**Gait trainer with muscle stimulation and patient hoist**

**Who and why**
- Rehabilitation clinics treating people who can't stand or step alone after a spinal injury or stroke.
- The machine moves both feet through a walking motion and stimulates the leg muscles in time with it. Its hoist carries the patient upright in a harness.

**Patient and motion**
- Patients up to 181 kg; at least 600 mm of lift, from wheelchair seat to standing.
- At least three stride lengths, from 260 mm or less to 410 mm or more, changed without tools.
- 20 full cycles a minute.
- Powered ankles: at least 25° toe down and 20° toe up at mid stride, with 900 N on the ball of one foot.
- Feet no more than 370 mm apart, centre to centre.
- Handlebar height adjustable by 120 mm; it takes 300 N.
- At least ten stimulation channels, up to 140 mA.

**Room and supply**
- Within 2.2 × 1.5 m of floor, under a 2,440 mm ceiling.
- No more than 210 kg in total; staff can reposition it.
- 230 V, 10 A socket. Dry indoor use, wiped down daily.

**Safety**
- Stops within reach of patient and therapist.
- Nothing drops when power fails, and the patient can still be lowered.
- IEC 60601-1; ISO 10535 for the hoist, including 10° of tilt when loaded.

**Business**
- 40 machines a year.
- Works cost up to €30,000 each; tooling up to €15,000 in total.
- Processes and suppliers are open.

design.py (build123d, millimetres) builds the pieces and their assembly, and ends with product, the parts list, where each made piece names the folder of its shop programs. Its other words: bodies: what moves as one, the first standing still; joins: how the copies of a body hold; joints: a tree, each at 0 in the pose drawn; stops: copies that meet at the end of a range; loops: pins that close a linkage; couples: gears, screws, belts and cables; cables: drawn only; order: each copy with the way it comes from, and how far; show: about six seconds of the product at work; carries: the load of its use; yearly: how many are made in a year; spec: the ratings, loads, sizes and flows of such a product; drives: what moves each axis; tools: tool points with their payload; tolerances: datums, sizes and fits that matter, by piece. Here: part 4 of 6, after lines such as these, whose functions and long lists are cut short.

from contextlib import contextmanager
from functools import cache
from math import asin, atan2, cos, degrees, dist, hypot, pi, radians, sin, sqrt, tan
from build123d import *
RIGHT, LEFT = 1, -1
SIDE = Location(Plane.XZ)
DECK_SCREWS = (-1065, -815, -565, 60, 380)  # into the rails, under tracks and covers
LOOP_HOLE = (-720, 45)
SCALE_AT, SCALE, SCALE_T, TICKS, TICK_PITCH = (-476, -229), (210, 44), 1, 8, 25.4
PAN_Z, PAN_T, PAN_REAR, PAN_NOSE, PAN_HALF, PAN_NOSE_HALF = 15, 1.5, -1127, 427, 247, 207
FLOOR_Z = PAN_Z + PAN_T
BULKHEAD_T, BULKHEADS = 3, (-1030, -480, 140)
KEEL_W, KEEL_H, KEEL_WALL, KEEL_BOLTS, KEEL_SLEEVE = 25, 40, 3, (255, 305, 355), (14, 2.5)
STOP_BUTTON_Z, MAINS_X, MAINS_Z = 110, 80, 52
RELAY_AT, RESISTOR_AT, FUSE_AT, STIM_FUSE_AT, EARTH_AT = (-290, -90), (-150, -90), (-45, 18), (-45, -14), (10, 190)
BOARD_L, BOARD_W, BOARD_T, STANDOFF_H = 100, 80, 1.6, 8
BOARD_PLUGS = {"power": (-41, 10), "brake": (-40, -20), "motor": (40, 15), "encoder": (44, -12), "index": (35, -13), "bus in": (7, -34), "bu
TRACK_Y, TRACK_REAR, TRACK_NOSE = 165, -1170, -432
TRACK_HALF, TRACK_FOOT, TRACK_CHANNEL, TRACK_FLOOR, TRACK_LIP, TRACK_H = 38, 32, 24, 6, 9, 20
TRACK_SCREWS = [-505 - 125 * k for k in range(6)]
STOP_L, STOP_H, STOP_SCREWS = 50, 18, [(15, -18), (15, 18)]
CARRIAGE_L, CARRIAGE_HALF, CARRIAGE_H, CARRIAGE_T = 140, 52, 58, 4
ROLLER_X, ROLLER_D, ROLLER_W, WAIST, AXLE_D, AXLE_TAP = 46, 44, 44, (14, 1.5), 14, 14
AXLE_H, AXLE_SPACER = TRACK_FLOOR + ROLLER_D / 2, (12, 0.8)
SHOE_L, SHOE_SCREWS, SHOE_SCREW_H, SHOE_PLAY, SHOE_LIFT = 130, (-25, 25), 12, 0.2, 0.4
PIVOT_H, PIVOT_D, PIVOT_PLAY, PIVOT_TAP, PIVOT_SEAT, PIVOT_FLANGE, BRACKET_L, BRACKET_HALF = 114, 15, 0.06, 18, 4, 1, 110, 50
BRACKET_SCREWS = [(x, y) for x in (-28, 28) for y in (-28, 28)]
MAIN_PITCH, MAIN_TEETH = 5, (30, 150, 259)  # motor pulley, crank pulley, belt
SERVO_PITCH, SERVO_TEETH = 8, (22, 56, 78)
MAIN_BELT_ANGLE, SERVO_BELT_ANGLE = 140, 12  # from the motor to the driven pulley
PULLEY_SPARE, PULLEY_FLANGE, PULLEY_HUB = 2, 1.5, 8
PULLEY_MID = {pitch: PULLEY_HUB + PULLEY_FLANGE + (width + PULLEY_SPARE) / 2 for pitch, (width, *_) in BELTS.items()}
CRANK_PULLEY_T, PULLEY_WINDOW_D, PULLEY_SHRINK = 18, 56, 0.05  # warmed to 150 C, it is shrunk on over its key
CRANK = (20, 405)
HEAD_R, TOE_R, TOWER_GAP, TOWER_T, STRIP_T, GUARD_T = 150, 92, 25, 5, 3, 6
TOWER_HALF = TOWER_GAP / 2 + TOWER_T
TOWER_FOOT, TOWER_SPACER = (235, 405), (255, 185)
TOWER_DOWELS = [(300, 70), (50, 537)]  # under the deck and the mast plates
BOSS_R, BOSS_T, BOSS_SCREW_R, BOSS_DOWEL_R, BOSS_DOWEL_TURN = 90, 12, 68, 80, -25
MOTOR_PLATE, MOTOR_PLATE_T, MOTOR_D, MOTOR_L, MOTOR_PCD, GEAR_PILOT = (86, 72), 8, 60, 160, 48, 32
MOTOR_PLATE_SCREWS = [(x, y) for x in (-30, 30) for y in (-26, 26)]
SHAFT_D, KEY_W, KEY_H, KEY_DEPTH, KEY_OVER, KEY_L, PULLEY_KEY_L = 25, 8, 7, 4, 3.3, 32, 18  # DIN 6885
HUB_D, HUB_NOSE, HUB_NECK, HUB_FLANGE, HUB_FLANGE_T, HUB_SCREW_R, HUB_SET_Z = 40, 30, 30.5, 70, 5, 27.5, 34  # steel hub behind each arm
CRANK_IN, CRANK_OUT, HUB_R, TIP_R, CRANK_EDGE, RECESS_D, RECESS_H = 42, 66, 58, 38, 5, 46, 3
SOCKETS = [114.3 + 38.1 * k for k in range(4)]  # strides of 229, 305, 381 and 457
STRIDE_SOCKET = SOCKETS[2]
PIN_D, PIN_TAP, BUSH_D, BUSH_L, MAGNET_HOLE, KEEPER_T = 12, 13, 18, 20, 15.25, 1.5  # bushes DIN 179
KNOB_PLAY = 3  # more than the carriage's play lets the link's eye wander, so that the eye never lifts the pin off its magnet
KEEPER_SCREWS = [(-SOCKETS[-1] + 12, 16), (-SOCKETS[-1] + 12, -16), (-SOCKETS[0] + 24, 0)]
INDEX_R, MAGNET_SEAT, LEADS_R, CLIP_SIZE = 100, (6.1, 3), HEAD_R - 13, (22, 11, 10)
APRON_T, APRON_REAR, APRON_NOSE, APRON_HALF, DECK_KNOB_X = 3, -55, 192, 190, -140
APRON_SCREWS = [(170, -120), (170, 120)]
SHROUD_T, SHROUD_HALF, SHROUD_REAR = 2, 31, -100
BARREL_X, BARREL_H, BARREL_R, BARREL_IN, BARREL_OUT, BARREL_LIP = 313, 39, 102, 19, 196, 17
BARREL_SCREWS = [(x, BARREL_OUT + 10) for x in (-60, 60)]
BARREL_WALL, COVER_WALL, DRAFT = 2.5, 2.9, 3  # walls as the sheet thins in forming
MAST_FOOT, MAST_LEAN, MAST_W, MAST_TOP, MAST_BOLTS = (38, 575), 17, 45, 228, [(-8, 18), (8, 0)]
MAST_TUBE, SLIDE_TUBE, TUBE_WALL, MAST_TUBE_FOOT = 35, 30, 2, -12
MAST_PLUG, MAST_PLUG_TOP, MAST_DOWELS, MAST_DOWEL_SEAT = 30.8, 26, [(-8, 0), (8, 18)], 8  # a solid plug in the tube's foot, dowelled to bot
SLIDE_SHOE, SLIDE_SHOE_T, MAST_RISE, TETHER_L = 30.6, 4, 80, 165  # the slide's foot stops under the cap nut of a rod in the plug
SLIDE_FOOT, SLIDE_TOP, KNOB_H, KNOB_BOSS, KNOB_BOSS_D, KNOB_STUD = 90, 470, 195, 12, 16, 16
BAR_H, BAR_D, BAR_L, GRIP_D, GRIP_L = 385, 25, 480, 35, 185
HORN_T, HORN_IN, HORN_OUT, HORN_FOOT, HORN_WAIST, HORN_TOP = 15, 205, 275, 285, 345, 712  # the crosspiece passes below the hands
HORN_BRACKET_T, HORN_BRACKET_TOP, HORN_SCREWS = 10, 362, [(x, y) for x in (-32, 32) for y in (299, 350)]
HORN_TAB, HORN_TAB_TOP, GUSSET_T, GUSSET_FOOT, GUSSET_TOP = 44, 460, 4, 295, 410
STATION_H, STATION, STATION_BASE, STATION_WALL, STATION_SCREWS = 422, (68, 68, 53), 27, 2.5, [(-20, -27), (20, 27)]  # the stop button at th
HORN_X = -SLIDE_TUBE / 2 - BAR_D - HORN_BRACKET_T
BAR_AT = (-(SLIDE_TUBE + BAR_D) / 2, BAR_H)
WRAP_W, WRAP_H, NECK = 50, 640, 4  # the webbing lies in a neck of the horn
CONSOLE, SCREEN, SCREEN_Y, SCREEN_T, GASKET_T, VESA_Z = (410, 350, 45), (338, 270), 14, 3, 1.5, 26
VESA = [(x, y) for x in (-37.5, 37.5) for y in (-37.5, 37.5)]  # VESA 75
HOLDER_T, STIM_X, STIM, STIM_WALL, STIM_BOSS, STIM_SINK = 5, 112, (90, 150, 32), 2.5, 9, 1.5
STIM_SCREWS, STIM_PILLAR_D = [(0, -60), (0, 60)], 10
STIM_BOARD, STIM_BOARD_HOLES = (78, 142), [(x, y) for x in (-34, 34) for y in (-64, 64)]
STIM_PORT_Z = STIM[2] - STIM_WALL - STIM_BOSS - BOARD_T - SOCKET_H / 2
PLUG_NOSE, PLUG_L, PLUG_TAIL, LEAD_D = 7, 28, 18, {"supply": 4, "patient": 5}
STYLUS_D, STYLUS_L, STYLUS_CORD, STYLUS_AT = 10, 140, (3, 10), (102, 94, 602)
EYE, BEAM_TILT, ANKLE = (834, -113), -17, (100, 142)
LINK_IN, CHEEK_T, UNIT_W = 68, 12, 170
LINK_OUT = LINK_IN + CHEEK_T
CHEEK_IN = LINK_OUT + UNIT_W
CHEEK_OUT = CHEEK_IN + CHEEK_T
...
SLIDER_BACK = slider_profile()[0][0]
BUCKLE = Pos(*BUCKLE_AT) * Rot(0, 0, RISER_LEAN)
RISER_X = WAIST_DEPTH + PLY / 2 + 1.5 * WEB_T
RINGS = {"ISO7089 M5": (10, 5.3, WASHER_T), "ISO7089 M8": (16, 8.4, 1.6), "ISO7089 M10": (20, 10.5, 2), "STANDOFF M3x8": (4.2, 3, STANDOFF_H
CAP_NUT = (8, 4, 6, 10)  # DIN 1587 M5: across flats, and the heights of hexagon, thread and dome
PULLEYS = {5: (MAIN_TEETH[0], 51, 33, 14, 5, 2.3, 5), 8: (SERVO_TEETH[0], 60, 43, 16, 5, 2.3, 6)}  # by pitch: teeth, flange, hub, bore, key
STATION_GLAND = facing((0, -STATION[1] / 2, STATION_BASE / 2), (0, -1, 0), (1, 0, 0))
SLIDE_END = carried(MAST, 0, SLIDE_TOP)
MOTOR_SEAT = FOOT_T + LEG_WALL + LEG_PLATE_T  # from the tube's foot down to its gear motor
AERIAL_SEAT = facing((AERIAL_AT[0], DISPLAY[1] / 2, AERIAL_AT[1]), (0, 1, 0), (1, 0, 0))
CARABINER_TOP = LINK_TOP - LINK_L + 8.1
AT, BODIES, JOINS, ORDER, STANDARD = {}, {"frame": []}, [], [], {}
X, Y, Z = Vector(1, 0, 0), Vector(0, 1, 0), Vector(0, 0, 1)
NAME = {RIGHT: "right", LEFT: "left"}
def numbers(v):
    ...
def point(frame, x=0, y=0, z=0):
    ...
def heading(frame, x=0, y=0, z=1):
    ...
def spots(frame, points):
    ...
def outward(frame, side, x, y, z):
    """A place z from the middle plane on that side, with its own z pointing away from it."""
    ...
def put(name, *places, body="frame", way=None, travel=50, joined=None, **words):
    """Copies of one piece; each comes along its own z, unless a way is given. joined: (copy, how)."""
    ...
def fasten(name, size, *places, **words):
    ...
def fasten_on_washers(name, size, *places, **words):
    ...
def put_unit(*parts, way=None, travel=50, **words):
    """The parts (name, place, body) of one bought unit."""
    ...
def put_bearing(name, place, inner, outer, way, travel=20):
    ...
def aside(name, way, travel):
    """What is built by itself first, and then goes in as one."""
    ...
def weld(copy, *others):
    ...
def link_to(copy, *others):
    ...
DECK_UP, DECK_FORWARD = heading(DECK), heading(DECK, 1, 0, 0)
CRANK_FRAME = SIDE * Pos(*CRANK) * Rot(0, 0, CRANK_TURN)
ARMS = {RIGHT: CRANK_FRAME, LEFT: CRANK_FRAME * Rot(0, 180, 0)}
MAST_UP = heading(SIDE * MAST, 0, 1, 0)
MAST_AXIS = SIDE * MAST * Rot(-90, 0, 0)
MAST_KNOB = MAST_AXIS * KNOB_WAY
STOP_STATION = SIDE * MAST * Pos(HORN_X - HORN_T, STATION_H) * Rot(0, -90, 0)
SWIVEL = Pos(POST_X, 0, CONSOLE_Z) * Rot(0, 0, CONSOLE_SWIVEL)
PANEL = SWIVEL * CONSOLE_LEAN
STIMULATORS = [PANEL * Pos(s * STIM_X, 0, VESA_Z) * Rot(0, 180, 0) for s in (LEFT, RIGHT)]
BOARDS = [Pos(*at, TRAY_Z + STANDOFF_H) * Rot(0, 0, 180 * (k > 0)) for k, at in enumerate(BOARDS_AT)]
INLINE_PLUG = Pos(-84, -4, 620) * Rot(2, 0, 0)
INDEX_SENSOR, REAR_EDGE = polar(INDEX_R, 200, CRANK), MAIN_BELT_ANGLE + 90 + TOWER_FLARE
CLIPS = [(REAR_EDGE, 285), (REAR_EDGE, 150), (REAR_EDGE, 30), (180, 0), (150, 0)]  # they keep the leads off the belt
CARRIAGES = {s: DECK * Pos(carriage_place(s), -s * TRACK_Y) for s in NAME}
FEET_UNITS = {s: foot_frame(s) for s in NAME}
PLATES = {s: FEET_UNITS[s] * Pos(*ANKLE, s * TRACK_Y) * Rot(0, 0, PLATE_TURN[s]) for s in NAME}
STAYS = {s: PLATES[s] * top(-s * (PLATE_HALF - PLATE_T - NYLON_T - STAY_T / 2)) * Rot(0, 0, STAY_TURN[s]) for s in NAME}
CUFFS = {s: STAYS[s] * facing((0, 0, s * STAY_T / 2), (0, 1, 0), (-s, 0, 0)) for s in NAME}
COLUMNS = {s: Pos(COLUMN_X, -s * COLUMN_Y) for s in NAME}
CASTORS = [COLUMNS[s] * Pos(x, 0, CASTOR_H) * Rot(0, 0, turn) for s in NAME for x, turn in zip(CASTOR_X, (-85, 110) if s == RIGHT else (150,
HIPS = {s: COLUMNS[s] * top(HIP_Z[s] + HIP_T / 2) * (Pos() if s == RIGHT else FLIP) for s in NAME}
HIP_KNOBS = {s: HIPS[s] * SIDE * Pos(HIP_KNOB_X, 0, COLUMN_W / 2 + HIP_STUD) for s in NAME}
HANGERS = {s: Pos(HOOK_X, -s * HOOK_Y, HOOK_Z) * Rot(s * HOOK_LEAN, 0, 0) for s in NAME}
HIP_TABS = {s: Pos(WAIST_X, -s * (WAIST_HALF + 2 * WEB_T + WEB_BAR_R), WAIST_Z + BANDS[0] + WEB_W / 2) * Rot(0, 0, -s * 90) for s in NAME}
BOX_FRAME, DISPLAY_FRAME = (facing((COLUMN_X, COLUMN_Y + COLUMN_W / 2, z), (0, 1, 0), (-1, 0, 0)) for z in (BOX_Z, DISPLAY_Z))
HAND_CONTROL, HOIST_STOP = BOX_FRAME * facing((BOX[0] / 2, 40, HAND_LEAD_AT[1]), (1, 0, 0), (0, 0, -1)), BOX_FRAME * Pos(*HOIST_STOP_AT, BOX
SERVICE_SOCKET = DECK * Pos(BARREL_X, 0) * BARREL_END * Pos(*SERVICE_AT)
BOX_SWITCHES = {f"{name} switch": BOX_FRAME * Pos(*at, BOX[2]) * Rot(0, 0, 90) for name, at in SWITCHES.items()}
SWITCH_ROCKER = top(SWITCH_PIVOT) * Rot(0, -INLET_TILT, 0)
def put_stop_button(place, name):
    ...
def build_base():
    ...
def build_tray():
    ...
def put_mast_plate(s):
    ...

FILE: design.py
def put_pulley(name, pitch, place, body, way, key_top):
    put(name, place, body=body, way=way)
    d = PULLEYS[pitch][-1]
    length = 12 if d == 6 else 5
    fasten(f"Pulley set screw M{d}", f"ISO4026 M{d}x{length}", place * facing((key_top + length, 0, PULLEY_HUB / 2), (1, 0, 0), (0, 1, 0)), body=body, travel=length + 5)


def build_tower():
    drive, shaft_keys = SIDE * MOTOR_FRAME, [CRANK_FRAME * Rot(0, 0, turn) * facing((SHAFT_D / 2 - KEY_DEPTH, 0, z), (1, 0, 0), (0, 0, 1)) for z, turn, _ in CRANK_KEYS]
    with aside("tower", Z, 120):
        wall = put("Tower plate", SIDE * top(-TOWER_HALF))
        fasten("Tower dowel", "ISO2338 8x35", *spots(SIDE * top(-TOWER_HALF), TOWER_DOWELS), joined=(wall, "press"))
        put_mast_plate(LEFT)
        put("Index sensor", SIDE * Pos(*INDEX_SENSOR, -TOWER_GAP / 2), joined=(wall, "glue"))
        put("Cable clip", *[SIDE * Pos(*tangent_end(CRANK, LEADS_R, angle, run), (CLIP_SIZE[0] - TOWER_GAP) / 2) * Rot(0, 0, angle + 90) * Rot(0, -90, 0) for angle, run in CLIPS], way=-Y, joined=(wall, "glue"))
        with aside("main motor", Y, 60):
            face, turn = drive * top(-TOWER_HALF - MOTOR_PLATE_T), Rot(0, 0, 180 / MAIN_TEETH[0])
            put("Motor plate", face)
            put_unit(("Main motor", face, "frame"), ("Main motor shaft", face * turn, "motor shaft"), way=Y, travel=60)
            fasten("Motor screw", "ISO10642 M5x16", *spots(face * top(MOTOR_PLATE_T), ring_of(MOTOR_PCD / 2, 4)))
            put_pulley("Motor pulley", MAIN_PITCH, drive * turn * top(PULLEY_MID[MAIN_PITCH]) * FLIP, "motor shaft", -Y, 9)
        fasten_on_washers("Motor plate screw", "ISO7380 M5x14", *[p * FLIP for p in spots(face, MOTOR_PLATE_SCREWS)])
        with aside("crankshaft", -Y, 100):
            shaft = put("Crankshaft", CRANK_FRAME, body="crank")
            put("Standing magnet", *[arm * top(CRANK_OUT - BUSH_L - 3) for arm in ARMS.values()], body="crank", travel=25, joined=(shaft, "glue"))
            put("Pulley key", shaft_keys[0], body="crank")
            wheel = put("Crank pulley", face := CRANK_FRAME * FLIP * top(-CRANK_PULLEY_T / 2), body="crank", travel=90, joined=(shaft, "press"))
            put("Index magnet", face * Pos(INDEX_R, 0, CRANK_PULLEY_T - 3), body="crank", joined=(wheel, "glue"))
            put("Pulley spacer", *[arm * top(CRANK_PULLEY_T / 2) for arm in ARMS.values()], body="crank", travel=70)
        put("Main belt", drive, in_place="wound")  # an endless belt, laid over both pulleys and then tightened
        put("Tower spacer", SIDE * Pos(*TOWER_SPACER, -TOWER_GAP / 2))
        fasten("Spacer screw", "ISO7380 M6x16", outward(SIDE, LEFT, *TOWER_SPACER, TOWER_HALF))
        put("Front strip", SIDE, joined=(wall, "glue"))
        put("Rear strip", SIDE, joined=(wall, "glue"))
        put("Tower plate", SIDE * top(TOWER_GAP / 2), travel=70)
        fasten("Spacer screw", "ISO7380 M6x16", outward(SIDE, RIGHT, *TOWER_SPACER, TOWER_HALF))
        put("Nose guard", SIDE, way=X, joined=(wall, "glue"))
        with aside("mast tube", -Y, 60):
            mast = put("Mast tube", MAST_AXIS)
            plug = put("Mast plug", MAST_AXIS, way=-MAST_UP, joined=(mast, "weld"))
            put("Knob boss", MAST_KNOB * top(KNOB_SEAT), joined=(mast, "weld"))
            fasten("Mast dowel", "ISO2338 8x50", *spots(SIDE * MAST * top(-50 / 2), MAST_DOWELS), joined=(plug, "press"))
        put_mast_plate(RIGHT)
        fasten("Mast bolt", "ISO7380 M6x25", *[outward(SIDE * MAST, s, x, y, TOWER_HALF + BOSS_T) for s in NAME for x, y in MAST_BOLTS])
    for x in KEEL_BOLTS:
        fasten("Keel bolt", "ISO4762 M8x45", outward(SIDE, RIGHT, x, KEEL_Z, TOWER_HALF), path=[[0, -50, 0], [0, 0, 200]])
        fasten("Keel nut", "ISO7040 M8", outward(SIDE, LEFT, x, KEEL_Z, TOWER_HALF), path=[[0, 24, 0], [TOWER_FOOT[0] - x, 0, 0], [0, 0, 200]])
    return shaft, shaft_keys[1:]


def build_deck():
    deck = put("Deck", DECK, path=[numbers(DECK_UP * 1), numbers(DECK_FORWARD * -700), numbers(DECK_UP * 300)])
    fasten("Deck screw", "ISO10642 M6x20", *spots(DECK, [(x, s * TRACK_Y) for s in NAME for x in DECK_SCREWS]))
    put("Apron", DECK, path=[numbers(DECK_UP * 1), numbers(DECK_FORWARD * -400), numbers(DECK_UP * 600)])
    fasten("Cover screw", "ISO7380 M4x10", *spots(DECK * top(APRON_T), APRON_SCREWS))
    put("Grommet", *spots(DECK, [(LOOP_HOLE[0], s * LOOP_HOLE[1]) for s in NAME]), joined=(deck, "snap"))
    tracks = [DECK * Pos(0, -s * TRACK_Y) for s in NAME]
    put("Track", *tracks)
    fasten("Track screw", "ISO10642 M6x12", *[track * Pos(x, 0, TRACK_FLOOR) for track in tracks for x in TRACK_SCREWS])
    put("Track stop", *[track * Pos(TRACK_NOSE, 0) for track in tracks])
    fasten("Stop screw", "ISO10642 M5x25", *[p for track in tracks for p in spots(track * Pos(TRACK_NOSE, 0, STOP_H), STOP_SCREWS)])
    put("Deck scale", DECK * Pos(*SCALE_AT), joined=(deck, "glue"))
    for name, turn in (("Nose cover", 180), ("Left nose cover", 0)):
        put(name, cover := DECK * Pos(BARREL_X, 0) * Rot(0, 0, turn), way=heading(cover, 0, 1, 0.01), travel=200)
        fasten("Cover screw", "ISO7380 M4x10", *spots(cover * top(BARREL_WALL), BARREL_SCREWS))
    put("Service socket", SERVICE_SOCKET, travel=25, joined=("Left nose cover-1", "snap"))
    put("Tower shroud", DECK, path=[numbers(DECK_UP * 1), numbers(DECK_FORWARD * -420), numbers(DECK_UP * 600)])
    put("Deck knob", DECK * Pos(DECK_KNOB_X, 0, APRON_T + SHROUD_T))


def build_crank_arm(s, shaft, key):
    arm = ARMS[s]
    put("Crank key", key, body="crank", travel=10)
    with aside(f"{NAME[s]} crank", -s * Y, 40):
        crank = put("Crank arm", arm * top(CRANK_IN), body="crank")
        put("Crank hub", arm, body="crank", way=s * Y)
        fasten("Hub screw", "ISO10642 M5x14", *spots(arm * top(CRANK_IN - HUB_FLANGE_T) * FLIP, HUB_SCREWS), body="crank")
        put("Socket bush", *[arm * Pos(-r, 0, CRANK_OUT - BUSH_L) for r in SOCKETS], body="crank", joined=(crank, "press"))
        magnets = put("Socket magnet", *[arm * Pos(-r, 0, CRANK_IN) for r in SOCKETS], body="crank", way=s * Y)
        put("Magnet keeper", arm * top(CRANK_IN - KEEPER_T), body="crank", way=s * Y)
        fasten("Keeper screw", "ISO7380 M4x10", *[p * FLIP for p in spots(arm * top(CRANK_IN - KEEPER_T), KEEPER_SCREWS)], body="crank")
    for name, turn, tip, length in (("Pulley set screw M5", 0, SHAFT_D / 2 - KEY_DEPTH + KEY_H, 5), ("Hub set screw", 120, SHAFT_D / 2, 8)):
        fasten(name, f"ISO4026 M5x{length}", arm * Rot(0, 0, turn) * facing((tip + length, 0, HUB_SET_Z), (1, 0, 0), (0, 1, 0)), body="crank", travel=length + 2)
    put("Circlip", arm * top(CLIP_Z + 0.05), body="crank", travel=10, joined=(shaft, "snap"))
    return magnets[SOCKETS.index(STRIDE_SOCKET)]


def build_carriage(s):
    base, body, side = CARRIAGES[s], f"{NAME[s]} carriage", CARRIAGES[s] * SIDE
    put("Carriage shell", base, body=body)
    bracket = put("Pivot bracket", base, body=body)
    fasten("Bracket screw", "ISO4762 M6x16", *spots(base * top(CARRIAGE_H + CARRIAGE_T), BRACKET_SCREWS), body=body)
    fasten("Bracket nut", "ISO7040 M6", *[p * FLIP for p in spots(base * top(CARRIAGE_H - CARRIAGE_T), BRACKET_SCREWS)], body=body)
    for end, x in (("rear", -ROLLER_X), ("front", ROLLER_X)):
        hub, roller, seat = side * Pos(x, AXLE_H), f"{NAME[s]} {end} roller", ROLLER_W / 2 - BEARINGS["6000"][2]
        with aside(roller, -DECK_UP, 60):
            put("Roller axle", hub, body=body)
            put_bearing("Roller bearing", hub * top(seat), body, roller, -Y, 45)
            put("Track roller", hub, body=roller, way=Y, travel=80)
            put_bearing("Roller bearing", hub * FLIP * top(seat), body, roller, Y, 45)
            put("Axle spacer", *[outward(hub, t, 0, 0, ROLLER_W / 2) for t in NAME], body=body)
        fasten("Axle screw", "ISO7380 M6x12", *[outward(hub, t, 0, 0, CARRIAGE_HALF + CARRIAGE_T) for t in NAME], body=body)
    put("Guide shoe", base, base * Rot(0, 0, 180), body=body, way=-DECK_UP)
    fasten("Shoe screw", "ISO7380 M5x16", *[outward(side, t, x, SHOE_SCREW_H, CARRIAGE_HALF + CARRIAGE_T) for t in NAME for x in SHOE_SCREWS], body=body)
    put("Pivot bush", *[outward(side, t, 0, PIVOT_H, BRACKET_HALF) for t in NAME], body=body, joined=(bracket, "press"))
    put("Pivot shaft", outward(FEET_UNITS[s], s, 0, 0, LINK_OUT - PIVOT_SEAT), body=f"{NAME[s]} link", travel=150)
    put("Pivot spacer", *[outward(side, t, 0, PIVOT_H, BRACKET_HALF + PIVOT_FLANGE + END_PLAY) for t in NAME], body=f"{NAME[s]} link")


def build_footplate(s):
    frame, body, stay, inside = PLATES[s], f"{NAME[s]} footplate", f"{NAME[s]} stay", PLATE_HALF - PLATE_T
    plate = put("Footplate", frame, body=body)
    put("Drive stub", outward(frame, s, 0, 0, PLATE_HALF), body=body)
    idle = put("Idle stub", outward(frame, -s, 0, 0, PLATE_HALF), body=body)
    put("Sensor magnet", outward(frame, -s, 0, 0, PLATE_HALF + IDLE_END - MAGNET_SEAT[1]), body=body, travel=10, joined=(idle, "glue"))
    fasten("Stub screw", "ISO10642 M5x10", *[outward(frame, t, x, y, inside) * FLIP for t in NAME for x, y in STUB_SCREWS], body=body)
    put("Sole pad", frame * facing((PLATE_HEEL + 122, PLATE_T - PLATE_DROP, 0), (0, 1, 0), (1, 0, 0)), body=body, travel=150, joined=(plate, "glue"))
    for name, (at, lean, *_) in STRAPS.items():
        put(name, strap := frame * Pos(*at) * Rot(0, 0, lean) * Rot(0, 90, 0), body=body, way=heading(strap, 0, 1, 0), travel=100)
        put(name.replace("strap", "tab"), strap, body=body, way=heading(strap, 0, 1, 0), travel=100)
        fasten("Strap screw", "ISO7380 M5x14", *[outward(frame, t, *at, PLATE_HALF) for t in NAME], body=body)
        seats = [outward(frame, t, *at, inside - STRAP_T) * FLIP for t in NAME]
        put("Strap washer", *seats, body=body, travel=8)
        fasten("Strap nut", "ISO7040 M5", *[p * top(WASHER_T) for p in seats], body=body, travel=8)
    pivot = outward(frame, -s, 0, 0, inside) * FLIP
    fasten("Stay stop screw", "ISO4762 M5x10", outward(frame, -s, 0, STAY_STOP_R, inside) * FLIP, body=body)
    fasten("Strap nut", "ISO7040 M5", outward(frame, -s, 0, STAY_STOP_R, PLATE_HALF), body=body)
    put("Stay washer", pivot, body=body, travel=20)
    with aside(f"{NAME[s]} cuff", -s * Y, 8):
        put("Calf stay", STAYS[s] * top(-STAY_T / 2), body=stay)
        put("Cuff block", STAYS[s] * Pos(0, BLOCK_Y, -BLOCK[2] / 2 - s * (STAY_T + BLOCK[2]) / 2), body=stay, way=s * Y)
        shell = put("Cuff shell", CUFFS[s], body=stay, way=-s * Y)
        fasten("Cuff screw", "ISO7380 M5x20", *[outward(STAYS[s], s, 0, y, STAY_T / 2 + SHELL_T) for y in STAY_SCREWS], body=stay)
        put("Cuff strap", CUFFS[s], body=stay, travel=70)
        rivets = [p * FLIP for p in spots(CUFFS[s] * facing((0, -CUFF_STRAP_T, 0), (0, 1, 0), (0, 0, 1)), CUFF_RIVETS)]
        put("Strap washer", *rivets, body=stay, travel=8)
        put("Cuff rivet", *[p * top(WASHER_T) for p in rivets], body=stay, travel=15, joined=(shell, "stake"))
        calf = CUFFS[s] * Pos(0, SHELL_T + CUFF_FLAT + CUFF_R, CUFF_FOOT + CUFF_H / 2)
        put("Cuff band", calf * Rot(0, 0, 90), body=stay, travel=80, joined=(shell, "glue"))
    put("Stay washer", pivot * top(NYLON_T + STAY_T), body=body, travel=20)
    put("Pressure washer", pivot * top(2 * NYLON_T + STAY_T), body=body, travel=20)
    fasten("Stay screw", "ISO7380 M8x20", pivot * top(2 * NYLON_T + STAY_T + 2), body=body)


def put_cover_post(place, body):
    put("Cover post", place, body=body)
    fasten("Post screw", "ISO7380 M5x20", place * top(-CHEEK_T) * FLIP, body=body)


def build_foot_unit(s):
    unit, body, plate, rotor, out = FEET_UNITS[s], f"{NAME[s]} link", f"{NAME[s]} footplate", f"{NAME[s]} servo shaft", -s * Y
    middle, drive = unit * top(s * TRACK_Y), unit * SERVO_FRAME
    link = put(f"{NAME[s].title()} link", unit * top(s * LINK_IN), body=body)
    put_bearing("Ankle bearing", outward(unit, s, *ANKLE, LINK_OUT) * FLIP, plate, body, out)
    JOINS.append([put_bearing("Eye bearing", outward(unit, s, *EYE, LINK_OUT) * FLIP, "crank", body, out)[1], link, "glue"])
    put("Thrust washer", outward(unit, s, *EYE, LINK_IN) * FLIP, body=body, joined=(link, "glue"))
    put("Name plate", outward(unit * BEAM, s, *BADGE_AT, LINK_OUT), body=body, joined=(link, "glue"))
    put_cover_post(outward(unit, s, *POST_AT, LINK_IN) * FLIP, body)
    put("Back plate", back := middle * Pos(BACK_X, 0) * Rot(0, -90, 0), body=body, way=out)
    put("Cable gland", back * Pos(0, GLAND_H, BACK_T), body=body)
    put("Tie bar", middle * Pos(*TIES[0]) * Rot(0, 0, 90), middle * Pos(*TIES[1]), body=body, way=out)
    fasten("Cheek screw", "ISO4762 M5x25", *[outward(unit, s, x, y, LINK_IN) * FLIP for x, y in CHEEK_SCREWS], body=body)
    with aside(f"{NAME[s]} carriage", out, 50):
        build_carriage(s)
    fasten("Pivot screw", "ISO4762 M8x20", outward(unit, s, 0, 0, LINK_IN) * FLIP, body=body)
    with aside(f"{NAME[s]} footplate", out, 50):
        build_footplate(s)
    with aside(f"{NAME[s]} cheek", out, 170):
        put(f"{NAME[s].title()} cheek", unit * top(s * CHEEK_IN), body=body)
        put_bearing("Drive bearing", outward(unit, s, *ANKLE, CHEEK_IN + 2 * FLOAT), plate, body, -out)
        put("Ankle post", *[outward(unit, s, x, y, CHEEK_OUT + OUTRIGGER_GAP / 2) for x, y in STOP_POSTS], body=body)
        fasten("Ankle post screw", "ISO10642 M8x20", *[outward(unit, s, x, y, CHEEK_IN) * FLIP for x, y in STOP_POSTS], body=body)
        put_cover_post(outward(unit, s, *POST_AT, CHEEK_OUT), body)
    fasten("Cheek screw", "ISO4762 M5x25", *[outward(unit, s, x, y, CHEEK_OUT) for x, y in CHEEK_SCREWS], body=body)
    fasten("Pivot screw", "ISO4762 M8x20", outward(unit, s, 0, 0, CHEEK_OUT), body=body)
    stub_frame = outward(PLATES[s], s, 0, 0, PLATE_HALF)
    put("Stub spacer", stub_frame * top(STUB_BEARING + BEARINGS["6905"][2]), body=plate, travel=70)
    put("Ankle key", *[stub_frame * Rot(0, 0, turn) * facing((DRIVE_STUB_D / 2 - KEY_DEPTH, 0, STUB_BELT), (1, 0, 0), (0, 0, 1)) for turn in (0, 180)], body=plate, travel=5)
    with aside(f"{NAME[s]} servo", out, SERVO_L + 10):
        put("Servo plate", face := outward(drive, s, 0, 0, CHEEK_OUT), body=body)
        put_unit(("Servo", face, body), ("Servo shaft", face, rotor), way=-out, travel=60)
        fasten("Servo screw", "ISO10642 M5x16", *spots(face * top(SERVO_PLATE_T), SERVO_HOLES), body=body)
        put_pulley("Servo pulley", SERVO_PITCH, face * top(SERVO_HUB) * FLIP, rotor, out, 10)
    fasten("Servo plate washer", washer := f"ISO7089 M{SERVO_PLATE_THREAD}", *(seats := spots(face * top(SERVO_PLATE_T), SERVO_PLATE_SCREWS)), body=body)
    fasten("Servo plate screw", f"ISO4762 M{SERVO_PLATE_THREAD}x20", *[p * top(RINGS[washer][2]) for p in seats], body=body)
    put("Servo belt", face * top(BELT_PLANE), body=body, in_place="wound")  # an endless belt, hung slack on the servo's pulley; the ankle pulley has no flanges, and slides into it
    put("Ankle pulley", PLATES[s] * top(s * (PLATE_HALF + STUB_BELT) - ANKLE_PULLEY_T / 2), body=plate, way=out)
    put("Stub collar", stub_frame * top(STUB_BELT + ANKLE_PULLEY_T / 2), body=plate, travel=20)
    with aside(f"{NAME[s]} outrigger", out, 20):
        put("Outrigger", outward(unit * Pos(*ANKLE) * Rot(0, 0, SERVO_BELT_ANGLE), s, 0, 0, CHEEK_OUT + OUTRIGGER_GAP + OUTRIGGER_T) * FLIP, body=body)
        put_bearing("Outrigger bearing", outward(unit, s, *ANKLE, CHEEK_OUT + OUTRIGGER_GAP), plate, body, -out)
    fasten("Ankle post screw", "ISO10642 M8x20", *[outward(unit, s, x, y, CHEEK_OUT + OUTRIGGER_GAP + OUTRIGGER_T) for x, y in STOP_POSTS], body=body)
    put("Angle sensor", sensor := outward(unit, s, *ANKLE, LINK_IN) * FLIP, body=body, travel=20)
    fasten("Sensor screw", "ISO7380 M4x16", *spots(sensor * top(SENSOR[2]), SENSOR_SCREWS), body=body)
    put("Servo hood", middle, body=body, path=[numbers(heading(unit, 1, 1, 0) * 2), numbers(heading(unit, 0, 1, 0) * 170)])
    fasten("Hood screw", "ISO7380 M5x10", middle * facing((TIES[0][0], HOOD_TOP, 0), (0, 1, 0), (1, 0, 0)), middle * facing((HOOD_X, TIES[1][1], 0), (1, 0, 0), (0, 1, 0)), body=body)
    for t, z in ((s, s * (CHEEK_OUT + COVER_GAP)), (-s, s * (LINK_IN - COVER_GAP))):
        put(f"{NAME[t].title()} side cover", unit * top(z), body=body, way=-t * Y, travel=70)
        fasten("Side cover screw", "ISO7380 M5x10", outward(unit * top(z), t, *POST_AT, COVER_H + 0.06), body=body)

def build_mast():
    across, axis = SIDE * MAST * Pos(HORN_X, 0) * Rot(0, 90, 0), SIDE * MAST * Pos(*BAR_AT)
    with aside("handlebar", MAST_UP, 160):
        slide = put("Mast slide", MAST_AXIS, body="mast")
        put("Slide shoe", MAST_AXIS * top(SLIDE_FOOT), body="mast", way=-MAST_UP, joined=(slide, "weld"))
        gussets = put("Bar gusset", SIDE * MAST * top(SLIDE_TUBE / 2), SIDE * MAST * top(-SLIDE_TUBE / 2 - GUSSET_T), body="mast", way=-heading(across), joined=(slide, "weld"))
        weld(bar := put("Handlebar", axis * top(-BAR_L / 2), body="mast", travel=BAR_L), *gussets)
        weld(put("Horn bracket", across, body="mast", way=-heading(across)), *gussets)
        put("Grip", *[outward(axis, s, 0, 0, BAR_L / 2 - GRIP_L) for s in NAME], body="mast", travel=GRIP_L + 10, joined=(bar, "press"))
        horns = put("Horn plate", across * top(-HORN_T), body="mast", way=-heading(across))
        seats = [p * FLIP for p in spots(across * top(-HORN_T), HORN_SCREWS)]
        put("Horn washer", *seats, body="mast")
        fasten("Horn screw", "ISO7380 M6x25", *[p * top(1.6) for p in seats], body="mast")
        put("Stop station base", STOP_STATION, body="mast")
        fasten("Station screw", "ISO7380 M4x12", *spots(STOP_STATION * top(STATION_WALL), [(-x, y) for x, y in STATION_SCREWS]), body="mast")
        put("Cable gland", STOP_STATION * STATION_GLAND, body="mast", travel=10)
        put_unit(("Stop station lid", STOP_STATION, "mast"), ("Stop station head", STOP_STATION * top(STATION[2]), "handlebar stop button"), way=heading(STOP_STATION), travel=30)
        put("Horn loop", *[across * facing((s * (HORN_IN + HORN_OUT) / 2, WRAP_H, -HORN_T / 2), (0, 1, 0), (0, 0, -1)) for s in NAME], body="mast", in_place="wound", joined=(horns, "linked"))  # lapped and sewn in place
    with aside("mast stop", MAST_UP, SLIDE_TOP):
        stop = MAST_AXIS * top(SLIDE_FOOT + SLIDE_SHOE_T + MAST_RISE)
        put("Mast stop rod", stop * top(CAP_NUT[2]))
        put("Mast stop nut", stop, travel=10)
    put("Mast knob", MAST_KNOB * top(SLIDE_CORNER + KNOB_STUD), body="mast knob")
    put_unit(("Swivel mount base", Pos(SLIDE_END[0], 0, SLIDE_END[1]), "mast"), ("Swivel mount head", SWIVEL, "console"), way=MAST_UP, travel=60)
    fasten("Mount set screw", "ISO4026 M6x6", MAST_AXIS * facing((0, SLIDE_TUBE / 2 + 6, SLIDE_TOP - 28), (0, 1, 0), (1, 0, 0)), body="mast")
    with aside("stimulators", heading(PANEL), 60):
        put("Stimulator holder", PANEL * top(VESA_Z), body="console")
        for k, case in enumerate(STIMULATORS):
            with aside(f"stimulator {k + 1}", heading(case), 40):
                put("Stimulator case", case, body="console")
                with aside(f"stimulator board {k + 1}", -heading(case), 40):
                    card = put("Stimulator board", board := case * top(STIM[2] - STIM_WALL - STIM_BOSS) * FLIP, body="console")
                    sockets = {name: put(f"{name.title()} socket", case * port, body="console", way=heading(board), travel=10, joined=(card, "solder")) for name, port in STIM_SOCKETS.items()}
                put("Tapping screw", *spots(board * top(BOARD_T), STIM_BOARD_HOLES), body="console")
                for name, port in STIM_SOCKETS.items():
                    put(f"{name.title()} plug", case * port, body="console", travel=20, joined=(sockets[name], "snap"))
            fasten("Stimulator screw", "ISO4762 M4x35", *spots(case * top(STIM[2] - STIM_SINK), STIM_SCREWS), body="console")
    t = CONSOLE[2]
    face = PANEL * top(VESA_Z + HOLDER_T + t)
    pane = face * Pos(0, SCREEN_Y, -SCREEN_T)
    case, gasket, screen = put_unit(("Console", face * top(-t), "console"), ("Screen gasket", pane * top(-GASKET_T), "console"), ("Console screen", pane, "console"), way=heading(PANEL), travel=60)
    JOINS.extend([gasket, other, "glue"] for other in (case, screen))
    fasten("Console screw", "ISO4762 M4x16", *[p * FLIP for p in spots(PANEL * top(VESA_Z - 4), VESA)], body="console")
    put("Stylus", Pos(*STYLUS_AT), body="stylus", way=X)
    put("Console plug", INLINE_PLUG, body="console plug", way=-X)


def build_hoist_side(s):
    base, body = COLUMNS[s], "frame"
    leg = put("Hoist leg", base * top(CASTOR_H + LEG_H / 2))
    put("Leg plate", base * top(CASTOR_H + LEG_H - LEG_WALL - LEG_PLATE_T), way=-X, travel=540, joined=(leg, "weld"))
    for x, way in zip(CASTOR_X, (-X, X)):
        put("Castor plate", base * Pos(x, 0, CASTOR_H + LEG_WALL), way=way, travel=110, joined=(leg, "weld"))
    for k, castor in enumerate(CASTORS):
        if castor.position.Y * s < 0:
            put_unit(("Castor head", castor, body), ("Castor fork", castor, f"castor {k + 1}"), ("Castor wheel", castor, f"castor wheel {k + 1}"), way=-Z, travel=30)
    put("Tube grommet", base * Pos(WIRE_WAY, 0, CASTOR_H + LEG_H), joined=(leg, "snap"))
    put("Column foot", base * top(COLUMN_Z - FOOT_T))
    put("Actuator motor", motor := base * Pos(LIFT_X, 0, COLUMN_Z - MOTOR_SEAT), way=X, travel=720)
    put_unit(("Actuator body", base * Pos(LIFT_X, 0, COLUMN_Z), body), ("Actuator rod", base * Pos(LIFT_X, 0, PIN_Z), "lift"), way=Z, travel=50)
    fasten("Actuator screw", "ISO4762 M5x90", *spots(motor * top(-GEAR_HEAD[2]) * FLIP, ACTUATOR_SCREWS), travel=LEG_H + 30)
    fasten("Column foot screw", "ISO4762 M6x20", base * Pos(FOOT_SCREW_X, 0, COLUMN_Z))
    put(f"{NAME[s].title()} column", base * top(COLUMN_Z))
    ceiling = base * top(COLUMN_Z - FOOT_T - LEG_WALL - LEG_PLATE_T) * FLIP
    fasten("Column washer", "ISO7089 M10", *spots(ceiling, [(x, 0) for x in PORTS]), travel=LEG_H)
    fasten("Column screw", "ISO4762 M10x50", *spots(ceiling * top(2), [(x, 0) for x in PORTS]), travel=LEG_H + 50)
    put("Leg plug", *[facing((x, -s * COLUMN_Y, CASTOR_H + LEG_H / 2), (way, 0, 0), (0, 1, 0)) for x, way in ((LEG_REAR, -1), (LEG_NOSE, 1))], joined=(leg, "press"))
    bracket = put("Hip bracket", HIPS[s], body=f"{NAME[s]} hip", way=Z, travel=1000)
    put("Hip knob", HIP_KNOBS[s], body=f"{NAME[s]} hip knob")
    put("Bracket loop", HIPS[s] * facing(((HIP_NOSE + HIP_MOUTH) / 2, 0, 0), (0, 1, 0), (1, 0, 0)), body=f"{NAME[s]} hip", in_place="wound", joined=(bracket, "linked"))  # lapped and sewn in place


def build_lift():
    feet = [COLUMNS[s] * Pos(LIFT_X, 0, BOW_FOOT) for s in NAME]
    with aside("bow", Z, 720):
        cross = put("Cross tube", Pos(HOOK_X, 0, BOW_TOP) * Rot(0, 0, 90) * Rot(90, 0, 0), body="lift")
        tubes = [put("Lift tube", foot * top(LIFT_BUSH_L), body="lift", way=-s * Y, joined=(cross, "weld")) for s, foot in zip(NAME, feet)]
        put("Hanger lug", *[facing((HOOK_X, -s * HOOK_Y, HOOK_Z), (1, 0, 0), (0, 1, 0)) for s in NAME], body="lift", way=-Z, joined=(cross, "weld"))
        for s, foot, bow in zip(NAME, feet, tubes):
            put("Bow plug", foot * facing((BOW_REACH, 0, BOW_TOP - BOW_FOOT), (1, 0, 0), (0, 1, 0)), body="lift", joined=(bow, "press"))
            with aside(f"{NAME[s]} sleeve", -Z, SLEEVE_H + 10):
                put("Guide sleeve", foot, body="lift")
                put("Lift bush", foot, body="lift", way=-Z)
                put("Column slider", foot * Pos(-LIFT_X, 0), body="lift", way=-X)
                lowest, *others = [foot * facing((SLIDER_BACK + SLIDER_BORE[1] - LIFT_X, 0, z), (-1, 0, 0), (0, 1, 0)) for z in SLIDER_SCREWS]
                fasten("Bush screw", "ISO7380 M5x25", lowest, body="lift")
                fasten("Slider screw", "ISO7380 M5x20", *others, body="lift")
            fasten("Sleeve set screw", "ISO4026 M8x8", *[foot * facing((BOW_D / 2 + 8, 0, z), (1, 0, 0), (0, 1, 0)) for z in SLEEVE_SCREWS], body="lift")
    for s, bow in zip(NAME, tubes):
        put("Rod pin", COLUMNS[s] * Pos(LIFT_X, 0, PIN_Z) * SIDE * top(-ROD_PIN_L / 2), body="lift", joined=(bow, "press"))
    put("Column cap", *[COLUMNS[s] * top(BEAM_Z - CAP_T / 2) * (Pos() if s == RIGHT else FLIP) * top(-CAP_T / 2) for s in NAME], way=-X, travel=100)
    with aside("beam", Z, 50):
        beam = put("Cross beam", Pos(COLUMN_X, 0, BEAM_Z + BEAM_H / 2))
        for s in NAME:
            put("Beam plate", COLUMNS[s] * top(BEAM_Z + BEAM_WALL + BEAM_PLATE_T / 2) * (Pos() if s == RIGHT else FLIP) * top(-BEAM_PLATE_T / 2), way=-s * Y, travel=100, joined=(beam, "weld"))
        put("Beam grommet", *[COLUMNS[s] * Pos(WIRE_WAY, 0, BEAM_Z) * FLIP for s in NAME], joined=(beam, "snap"))
    for s in NAME:
        floor = spots(COLUMNS[s] * top(BEAM_Z + BEAM_WALL + BEAM_PLATE_T), [(x, 0) for x in PORTS])
        fasten("Column washer", "ISO7089 M10", *floor, path=[[0, 0, 5], [0, -s * 60, 0]])
        fasten("Column screw", "ISO4762 M10x50", *[p * top(2) for p in floor], path=[[0, 0, 52], [0, -s * 60, 0]])
        put("Beam plug", facing((COLUMN_X, -s * BEAM_HALF, BEAM_Z + BEAM_H / 2), (0, -s, 0), (1, 0, 0)), joined=(beam, "press"))
    return cross


def build_hoist_control():
    put("Column grommet", BOX_FRAME * Pos(-WIRE_WAY, 0), joined=("Left column-1", "snap"))
    put("Column nut", *spots(BOX_FRAME, [(0, y) for y in BOX_POSTS]), *spots(DISPLAY_FRAME, [(0, y) for y in DISPLAY_SCREWS]), joined=("Left column-1", "stake"))
    floor = BOX_FRAME * top(BOX_BACK_T)
    with aside("control box", Y, 50):
        back = put("Box back", BOX_FRAME)
        put("Box grommet", BOX_FRAME * HAND_LEAD, BOX_FRAME * DISPLAY_LEAD, joined=(back, "snap"))
        put("Charging socket", BOX_FRAME * CHARGER, travel=20)
        fasten("Socket nut", "ISO4035 M8x1", BOX_FRAME * CHARGER * top(-BOX_BACK_T) * FLIP)
        put("Battery", floor * Pos(0, BATTERY_Y), travel=BOX[2])
        put("Lift controller", floor * Pos(0, CONTROLLER_Y), travel=BOX[2])
        fasten("Box screw", "ISO10642 M4x8", *[p * FLIP for p in spots(BOX_FRAME, BOX_SCREWS)])
    put("Box post", *spots(floor, [(0, y) for y in BOX_POSTS]))
    with aside("box cover", Y, BOX[2] + 10):
        cover = put("Box cover", BOX_FRAME)
        put_stop_button(HOIST_STOP, "hoist stop button")
        for name, at in BOX_SWITCHES.items():
            JOINS.append([put_unit(("Switch housing", at, "frame"), ("Switch rocker", at * SWITCH_ROCKER, name), way=Y, travel=30)[0], cover, "snap"])
    fasten("Hood screw", "ISO7380 M5x10", *spots(BOX_FRAME * top(BOX[2]), [(0, y) for y in BOX_POSTS]))
    put("Hand control", HAND_CONTROL, joined=(cover, "magnet"))
    JOINS.append([*put_unit(("Weight display", DISPLAY_FRAME, "frame"), ("Display glass", DISPLAY_FRAME * Pos(0, 5, DISPLAY[2] - 2), "frame"), ("Display aerial", DISPLAY_FRAME * AERIAL_SEAT, "frame"), way=Y, travel=50)[:2], "glue"])
    fasten("Display screw", "ISO4762 M5x55", *spots(DISPLAY_FRAME * top(DISPLAY[2]), [(0, y) for y in DISPLAY_SCREWS]))


def build_harness(cross):
    hang, risers, bands, clasps = {"body": "lift", "in_place": "threaded"}, [], [], []
    sides = {s: [hanger * Rot(0, 0, turn) * SIDE for turn in (0, 180)] for s, hanger in HANGERS.items()}  # front and rear
    for s, hanger in HANGERS.items():
        up, snap = heading(hanger), hanger * top(CARABINER_TOP) * Rot(0, 0, 90)
        with aside(f"{NAME[s]} hanger", -up, 60):
            hook, gate = put_unit(("Carabiner", snap, "lift"), ("Carabiner gate", snap, "lift"), way=X, travel=50)
            hooked = lambda z: {"path": [numbers(up * z), [45, 0, 0]], "aside": {gate: numbers(heading(hanger, 0, 1, 0) * 30)}}  # through the open gate
            ring = put("Delta ring", hanger, body="lift", joined=(hook, "linked"), **hooked(20))
            _, link = put_unit(("Load cell", hanger, "lift"), ("Cell link", hanger * top(LINK_TOP), "lift"), **hooked(-20))
            JOINS.append([link, hook, "linked"])
        fasten("Cell bolt", "ISO7380 M8x35", hanger * facing((11, 0, 0), (1, 0, 0), (0, 1, 0)), body="lift")
        fasten("Cell nut", "ISO7040 M8", hanger * facing((-11, 0, 0), (-1, 0, 0), (0, 1, 0)), body="lift")
        buckles = [put("Riser buckle", side * BUCKLE, body="lift", way=heading(side, 1, 0, 0)) for side in sides[s]]
        link_to(put("Hanger loop", sides[s][0], **hang), ring, *buckles)
        for side, buckle in zip(sides[s], buckles):
            clasps.append(put("Strap adjuster", side * Pos(RISER_X - WEB_T / 2, ADJUSTER_Z), body="lift", way=heading(side, 1, 0, 0)))
            risers.append(put("Riser", side, **hang))
            link_to(risers[-1], buckle, clasps[-1])
            put("Release tab", side * BUCKLE * Pos(*TAB_BAR) * Rot(0, 0, 180 + TAB_LEAN), joined=(buckle, "linked"), **hang)
    pad = put("Bow pad", Pos(HOOK_X, 0, BOW_TOP), body="lift", travel=80, joined=(cross, "glue"))
    put("Pad cover", Pos(HOOK_X, 0, BOW_TOP), body="lift", travel=160, joined=(pad, "glue"))
    belt = put("Waist pad", Pos(WAIST_X, 0, WAIST_Z + WAIST_H / 2), body="lift", way=-Z, travel=400)
    for level in [Pos(WAIST_X, 0, WAIST_Z + z + WEB_W / 2) for z in BANDS]:
        buckle = put("Strap adjuster", level * Pos(WAIST_DEPTH, 0), body="lift", way=X)
        bands.append(put("Waist band", level, joined=(belt, "sew"), **hang))
        JOINS.extend([[bands[-1], buckle, "linked"], *[[riser, bands[-1], "sew"] for riser in risers]])
    put("Belt tail", Pos(WAIST_X + WAIST_DEPTH, 0, WAIST_Z + WAIST_H) * SIDE, body="lift", way=X, joined=(belt, "sew"))
    for k, s in enumerate(NAME):
        link_to(put("Leg strap", sides[s][0], **hang), *clasps[2 * k:2 * k + 2])
        buckles = [put("Strap adjuster", HIP_TABS[s] * Pos(-WEB_BAR_R - WEB_T, end * (HIP_TAB_L / 2 + ADJUSTER_BAR)), body="lift", way=-s * Y) for end in (1, -1)]
        link_to(put("Hip tab", HIP_TABS[s], joined=(bands[0], "sew"), **hang), *buckles)


build_base()
CRANKSHAFT, ARM_KEYS = build_tower()
build_deck()
build_tray()
for SIDE_OF, ARM_KEY in zip(NAME, ARM_KEYS):
    MAGNET = build_crank_arm(SIDE_OF, CRANKSHAFT, ARM_KEY)
    with aside(f"{NAME[SIDE_OF]} foot unit", -DECK_FORWARD, 1600):
        build_foot_unit(SIDE_OF)
    with aside(f"{NAME[SIDE_OF]} crank pin", -SIDE_OF * Y, 45):
        put("Crank pin", ARMS[SIDE_OF] * Pos(-STRIDE_SOCKET, 0, CRANK_OUT - BUSH_L), body="crank", joined=(MAGNET, "magnet"))
        put("Pin knob", ARMS[SIDE_OF] * Pos(-STRIDE_SOCKET, 0, LINK_OUT + KNOB_PLAY), body="crank")
build_mast()
with aside("hoist", -X, 1200):
    for SIDE_OF in NAME:
        with aside(f"{NAME[SIDE_OF]} hoist side", -SIDE_OF * Y, 100):
            build_hoist_side(SIDE_OF)
    CROSS_TUBE = build_lift()
    build_hoist_control()
    build_harness(CROSS_TUBE)


# Electrics
# Mains, 230 V: inlet with switch and fuse, T10 A, to the medical supply; earth to the pan's own screw, and to the supply's case and its tray.
# 24 V, 62.5 A: the supply feeds the console (1.9 A) through a breaker of 5 A, and all that moves or stimulates through the stop relay (80 A). All peaks at once take 58 A.
#   The closed contacts of both stop buttons, at the handlebar and behind the base, lie in series in the relay's coil. Either one, with no software, takes the power from
#   the three drive boards, whose brakes then close by their springs, and from both stimulators. The handlebar's is reached by two cores of the console's lead.
#   Crank motor, 8 A (12 A peak), with its brake (0.4 A) and encoder: drive board 1, by the black lead under the nose cover. Index sensor: board 1, by its own lead of three cores.
#   Servos, 14 A (21 A peak) each, with their brakes (0.4 A), encoders and the footplates' absolute angle sensors: drive boards 2 and 3, by the blue loops, with motor cores of 2.5 mm2.
#   Each drive board has its own fuse of 25 A, and plugs for 50 A in and 23 A out. The brake resistor takes what the motors give back.
#   The console commands boards and stimulators by RS-485; the service socket lies on the same bus.
#   Stimulators, 0.5 A each: from the stop relay through a breaker of 2 A, by cores of their own in the console's lead, which the console only loops through.
#   Each has its own floating patient circuit. Their blue leads end at the cuffs, without the skin electrodes
# 24 V battery of the hoist, 10 A, with its fuse: its plus goes to the hoist's stop button and nowhere else. Each of the button's two closed contacts feeds one channel
#   of the lift controller, so a latched button cuts both actuators and isolates the battery. Two actuators, 5 A each, with Hall encoders and end switches: from the controller only,
#   by leads through the frame. The hand control and the two guarded rockers are inputs that must be held down; the controller keeps the actuators in step and limits their current.
#   The charging socket goes to the controller's charger; load cells to the weight display, which radios to the console.
#   The controller stops lifting while the battery can still lower. With the button latched or no power at all, a key winds each actuator down, or the red tabs let the risers out.


def laid(body, points, r, frame=Pos()):
    """A cable's way along straight runs, with bends of radius r."""
    ps = [point(frame, *p) for p in points]
    way = [[body, numbers(ps[0]), numbers((ps[1] - ps[0]).normalized())]]
    for a, p, b in zip(ps, ps[1:], ps[2:]):
        u, v = (p - a).normalized(), (b - p).normalized()
        back = r * tan(radians(u.get_angle(v)) / 2)
        way += [[body, numbers(p - u * back), numbers(u)], [body, numbers(p + v * back), numbers(v)]]
    return way + [[body, numbers(ps[-1]), numbers((ps[-1] - ps[-2]).normalized())]]


def via(body, at, direction):
    return [[body, numbers(Vector(at)), numbers(Vector(direction).normalized())]]


def cable(d, *ways, finish="black rubber"):
    return {"d": d, "finish": finish, "through": [p for way in ways for p in way]}


def lead(d, *points, body="frame", frame=Pos(), finish="black rubber"):
    return cable(d, laid(body, points, 3.4 * d, frame), finish=finish)


def plug(board, name, rise=0):
    return tuple(point(BOARDS[board], *BOARD_PLUGS[name], BOARD_T + 5 + rise))


def tower_way(start, r, y):
    """From under the deck up the tower's rear edge, inside the strip, to its head."""
    (x1, z1), (x2, z2) = tangent_end(CRANK, r, REAR_EDGE, 318), polar(r, REAR_EDGE, CRANK)
    return [*start, (x1, 62 + y, 68), (x1, y, 68), (x1, y, z1), (x2, y, z2)]


def console_lead(d, start, y):
    """Up the tower, round the pulley in its head and out at the ear, to the in-line plug."""
    head = [via("frame", point(SIDE, *polar(LEADS_R, a, CRANK), -y), heading(SIDE, *polar(1, a - 90), 0)) for a in (210, 180, 150)]
    return cable(d, laid("frame", tower_way(start, LEADS_R, y), 3.2 * d), *head, via("console plug", point(INLINE_PLUG), heading(INLINE_PLUG)))


def servo_loop(s):
    unit, hole, y = FEET_UNITS[s], point(DECK, LOOP_HOLE[0], -s * LOOP_HOLE[1]), -s * LOOP_HOLE[1]
    gland = [(SERVO[0], SERVO[1] + SERVO_D / 2 - 1, s * TRACK_Y), (SERVO[0], GLAND_H, s * TRACK_Y), (BACK_X - BACK_T - 35, GLAND_H, s * TRACK_Y)]
    bight, motor = (-1300, plug(1, "motor")) if s == RIGHT else (-1130, plug(2, "motor"))
    return cable(9, laid(f"{NAME[s]} link", gland, 27.2, unit), via("frame", point(DECK, bight, 2 * y, 110), (0, s * 0.5, -1)),
                 laid("frame", [(bight + 120, y, 12), (LOOP_HOLE[0] - 110, y, 12), (LOOP_HOLE[0] - 55, y, 42), (LOOP_HOLE[0], y, 42), (LOOP_HOLE[0], y, -30)], 28, DECK),
                 laid("frame", [(hole.X - 2, y, 100), (hole.X - 2, motor[1], 45), (BULKHEADS[1] + 5, motor[1], 45), motor], 28)[2:], finish=BLUE_CABLE)


def patient_lead(s, case):
    """From a stimulator, through a length of coil, to that leg's cuff."""
    pins, port = (point(case * STIM_SOCKETS["patient"], z=z) for z in (PLUG_PINS, PLUG_END))
    x, y, z = -40, -s * 150 - 20, 870
    coil = [via("mast", (*polar(17, 90 * k, (x, y)), z - 3 * k), (*polar(1, 90 * k + 90), -0.11))[0] for k in range(25)]
    cuff = point(CUFFS[s], -s * (CUFF_FLAT + CUFF_R), CUFF_FLAT + CUFF_R, CUFF_FOOT + 10)
    return cable(LEAD_D["patient"], *[via("console", at, heading(case, 0, -1, 0)) for at in (pins, port)], via("console", port - Z * 30, -Z), coil, via("frame", (-300, -s * 130, 640), (-1, 0, 0)),
                 via(f"{NAME[s]} stay", cuff, heading(CUFFS[s], s, 0, 0)), finish=BLUE_CABLE)


def hip_strap(s, forward, body, end):
    start = point(HIP_TABS[s], 0, s * forward * (HIP_TAB_L / 2 + 2 * ADJUSTER_BAR))
    run = (end - start).normalized()
    return cable(6, via("lift", start, run), via(body, end, run), finish="black fabric")


def actuator_way(s, *then):
    x, y = COLUMN_X + WIRE_WAY, -s * COLUMN_Y
    return [(COLUMN_X + LIFT_X - GEAR_HEAD[0] / 2, y, 190), (x, y, 190), *then]


def behind_console(*points):
    """Points (x, y, z, direction) in the console's frame."""
    return [via("console", point(PANEL, x, y, z), heading(PANEL, *way))[0] for x, y, z, way in points]


def on_slide(*points):
    return [via("mast", point(SIDE * MAST, x, y, z), heading(SIDE * MAST, *way))[0] for x, y, z, way in points]


def box_lead(d, *points, **words):
    return lead(d, *points, frame=BOX_FRAME, **words)


BLUE_CABLE, PLUG_PINS, PLUG_END = "#1b2a78 rubber", 0, PLUG_L + PLUG_TAIL
SWITCH_TABS = BOX[2] - SWITCH_BEHIND - INLET_TAB_L + 2
STOP_WIRES, BATTERY_TOP, CONTROLLER_FACE = BOX[2] - BUTTON_DEEP + 8, BATTERY_Y + BATTERY[1] / 2, BOX_BACK_T + CONTROLLER[2]
CONTROLLER_FOOT, CONTROLLER_TOP, CONSOLE_BACK = CONTROLLER_Y - CONTROLLER[1] / 2, CONTROLLER_Y + CONTROLLER[1] / 2, VESA_Z + HOLDER_T
WAY_X, BOX_Y = COLUMN_X + WIRE_WAY, COLUMN_Y + COLUMN_W / 2
INLET_BACK = tuple(point(INLET, 0, INLET_SWITCH_Y, -INLET_BEHIND - INLET_TAB_L))
EARTH_Z = FLOOR_Z + EARTH_WASHER_T + TERMINAL_TUBE / 2
CABLES = [
    lead(6, INLET_BACK, (INLET_BACK[0] - 2, 150, MAINS_Z), (-40, 150, 38), (-40, 110, 38), (-100, 110, 33)),
    lead(2.5, tuple(point(INLET, 0, INLET_Y + 2, -INLET_BEHIND - INLET_TAB_L)), (66, 178, MAINS_Z), (45, EARTH_AT[1], EARTH_Z), (EARTH_AT[0] + TERMINAL_END - 3, EARTH_AT[1], EARTH_Z), finish="green plastic"),
    lead(9, (-100, 35, 36), (-66, 35, 56), (-66, -22, 56), (-275, -22, 56), (-275, -72, 56), finish="red plastic"),
    lead(5, (-265, -82, 45), (-235, -82, 45), (-235, -42, 45), (-28, -42, 45), (-28, 90, 70), plug(0, "power", 42), plug(0, "power", 10), finish="red plastic"),
    lead(6, (-305, -100, 62), (-305, -100, 88), plug(1, "power", 60), plug(1, "power", 10), finish="red plastic"),
    lead(6, (-305, -75, 38), (-305, 10, 38), (-305, 80, 88), plug(2, "power", 60), plug(2, "power", 10), finish="red plastic"),
    lead(3, (-100, FUSE_AT[1], 32), (FUSE_AT[0] - 18, FUSE_AT[1], 32), finish="red plastic"),
    lead(3, (-262, -100, 44), (-85, -100, 44), (-85, STIM_FUSE_AT[1], 32), (STIM_FUSE_AT[0] - 18, STIM_FUSE_AT[1], 32), finish="red plastic"),
    lead(3, (STIM_FUSE_AT[0] + 18, STIM_FUSE_AT[1], 33), (-14, STIM_FUSE_AT[1], 36), (-14, FUSE_AT[1], 36), (FUSE_AT[0] + 18, FUSE_AT[1], 33), finish="red plastic"),
    lead(3, (-262, -106, 58), (-14, -106, 58), (-14, FUSE_AT[1], 44), (FUSE_AT[0] + 18, FUSE_AT[1], 36)),
    lead(3, (-105, -90, 28), (-8, -90, 28), (-8, 60, 28), plug(0, "brake")),
    lead(4, (PAN_REAR + 44, 0, STOP_BUTTON_Z), (-1060, 0, STOP_BUTTON_Z), (-1060, -118, 52), (-345, -118, 52), (-330, -100, 48), (-315, -100, 48)),
    lead(4, plug(0, "bus out"), plug(0, "bus out", 25), (43, -20, 53), (-407, -20, 53), plug(1, "bus in", 25), plug(1, "bus in"), finish="grey plastic"),
    lead(4, plug(1, "bus out"), plug(1, "bus out", 32), plug(2, "bus in", 32), plug(2, "bus in"), finish="grey plastic"),
    *[lead(3, plug(k, name), plug(k, name, rise), plug(k, "motor", rise), plug(k, "motor", 2), finish="grey plastic")
      for k in range(len(BOARDS)) for name, rise in (("encoder", 22), ("holding", 14), ("index", 18)) if (k, name) != (0, "index")],
    lead(7, plug(0, "motor"), (108, 95, 28), (135, 100, 48), (249, 110, 50), (249, 110, MOTOR[1]), (MOTOR[0] - MOTOR_D / 2 + 1, 110, MOTOR[1])),
    console_lead(7, [(FUSE_AT[0] + 18, FUSE_AT[1], 33), (105, 22, 38), (125, 58, 46), (160, 60, 48)], 0),
    console_lead(4, [plug(0, "bus in"), plug(0, "bus in", 27), (150, 48, 57)], -6),
    cable(7, via("console plug", point(INLINE_PLUG, z=100), heading(INLINE_PLUG)), on_slide((-5, 300, 40, (0, 1, 0)), (2, 390, 42, (0.2, 1, 0.2))),  # it runs free; its bight pays out for the mast's rise and the swivel
          behind_console((-104, -90, -24, (0, 1, 0)), (-104, 20, -24, (0, 1, 0)), (-80, 44, -24, (1, 0, 0)), (-56, 20, -24, (0, -1, 0)), (-56, -70, -14, (0, -1, 0.2)), (-56, -105, CONSOLE_BACK, (0, 0, 1)))),
    cable(2, laid("frame", tower_way([plug(0, "index"), plug(0, "index", 27), (150, 70, 55)], LEADS_R + 8, 11.4), 10), via("frame", (INDEX_SENSOR[0], 11.4, INDEX_SENSOR[1] - 8), Z)),
    *[servo_loop(s) for s in NAME],
    *[patient_lead(s, case) for s, case in zip(NAME, STIMULATORS)],
    *[lead(LEAD_D["supply"], (0, 0, PLUG_PINS), (0, 0, PLUG_END + 16), (0, -STIM_PORT_Z - HOLDER_T, PLUG_END + 16), body="console", frame=case * STIM_SOCKETS["supply"]) for case in STIMULATORS],
    cable(4, via("mast", point(STOP_STATION * STATION_GLAND, z=25), heading(STOP_STATION * STATION_GLAND)), via("mast", point(STOP_STATION, 0, HORN_FOOT - STATION_H - 10, STATION_BASE / 2), -MAST_UP),
          on_slide((-55, HORN_FOOT - 30, -18, (1, 0, -0.6)), (-20, HORN_FOOT + 5, -30, (0.4, 1, 0)), (2, BAR_H, -32, (0.2, 1, 0))),  # it rises with the mast, and has a bight for the swivel
          behind_console((54, -130, -30, (0.2, 1, 0)), (56, -60, -30, (0, 1, 0)), (56, -44, -14, (0, 0, 1)), (56, -60, 2, (0, -1, 0)), (56, -105, CONSOLE_BACK, (0, 0, 1)))),

    lead(3, tuple(point(SERVICE_SOCKET, z=-18)), (SERVICE_SOCKET.position.X, 125, 100), (SERVICE_SOCKET.position.X, 125, 58), (200, 84, 58), (130, 84, 58), plug(0, "bus in", 35), plug(0, "bus in"), finish="grey plastic"),
    *[lead(3, *[(x, y, s * (LINK_IN - z)) for x, y, z in ((ANKLE[0], ANKLE[1] + SENSOR[1] / 2, 5), (ANKLE[0], ANKLE[1] + 48, 5), (SERVO[0], ANKLE[1] + 48, 5), (SERVO[0], SERVO[1] + SERVO_D / 2 - 6, 5))],
           body=f"{NAME[s]} link", frame=FEET_UNITS[s]) for s in NAME],
    cable(2, via("console", point(PANEL, 157, -CONSOLE[1] / 2, VESA_Z + 16), -Z), via("stylus", (*STYLUS_AT[:2], STYLUS_AT[2] + STYLUS_L - 8), -Z)),
    *[hip_strap(s, -1, f"{NAME[s]} hip", point(HIPS[s], HIP_NOSE - 25, HIP_OUT, 0)) for s in NAME],
    *[hip_strap(s, 1, "mast", point(SIDE * MAST, HORN_X - HORN_T - 2 * WEB_T, WRAP_H, s * (HORN_IN + HORN_OUT) / 2)) for s in NAME],
    lead(5, *actuator_way(RIGHT, (WAY_X, -COLUMN_Y, BEAM_Z + 40), (WAY_X, COLUMN_Y, BEAM_Z + 40), (WAY_X, COLUMN_Y, BOX_Z + 3), (WAY_X, BOX_Y + 20, BOX_Z + 3), (WAY_X, BOX_Y + 20, BOX_Z + 22))),
    lead(5, *actuator_way(LEFT, (WAY_X, COLUMN_Y, BOX_Z - 3), (WAY_X, BOX_Y + 30, BOX_Z - 3), (WAY_X, BOX_Y + 30, BOX_Z + 22))),
    box_lead(3, (-30, BATTERY_TOP, 40), (-30, CONTROLLER_FOOT, 40)),
    *[box_lead(3, (x, BATTERY_TOP, STOP_WIRES), (x, HOIST_STOP_AT[1] - 15, STOP_WIRES), finish="red plastic") for x in (-BUTTON_BLOCK[0] / 2, BUTTON_BLOCK[0] / 2)],
    *[box_lead(3, (x, HOIST_STOP_AT[1] + 15, STOP_WIRES), (x, HOIST_STOP_AT[1] + 22, STOP_WIRES), (4 * x, HOIST_STOP_AT[1] + 37, STOP_WIRES), (4 * x, HOIST_STOP_AT[1] + 37, 42), (4 * x, CONTROLLER_TOP, 42), finish="red plastic")
      for x in (-BUTTON_BLOCK[0] / 2, BUTTON_BLOCK[0] / 2)],
    *[box_lead(2, (x + 3, y + tab, SWITCH_TABS), (x + 3, y + tab, CONTROLLER_FACE), finish="grey plastic") for x, y in SWITCHES.values() for tab in (0, 7)],
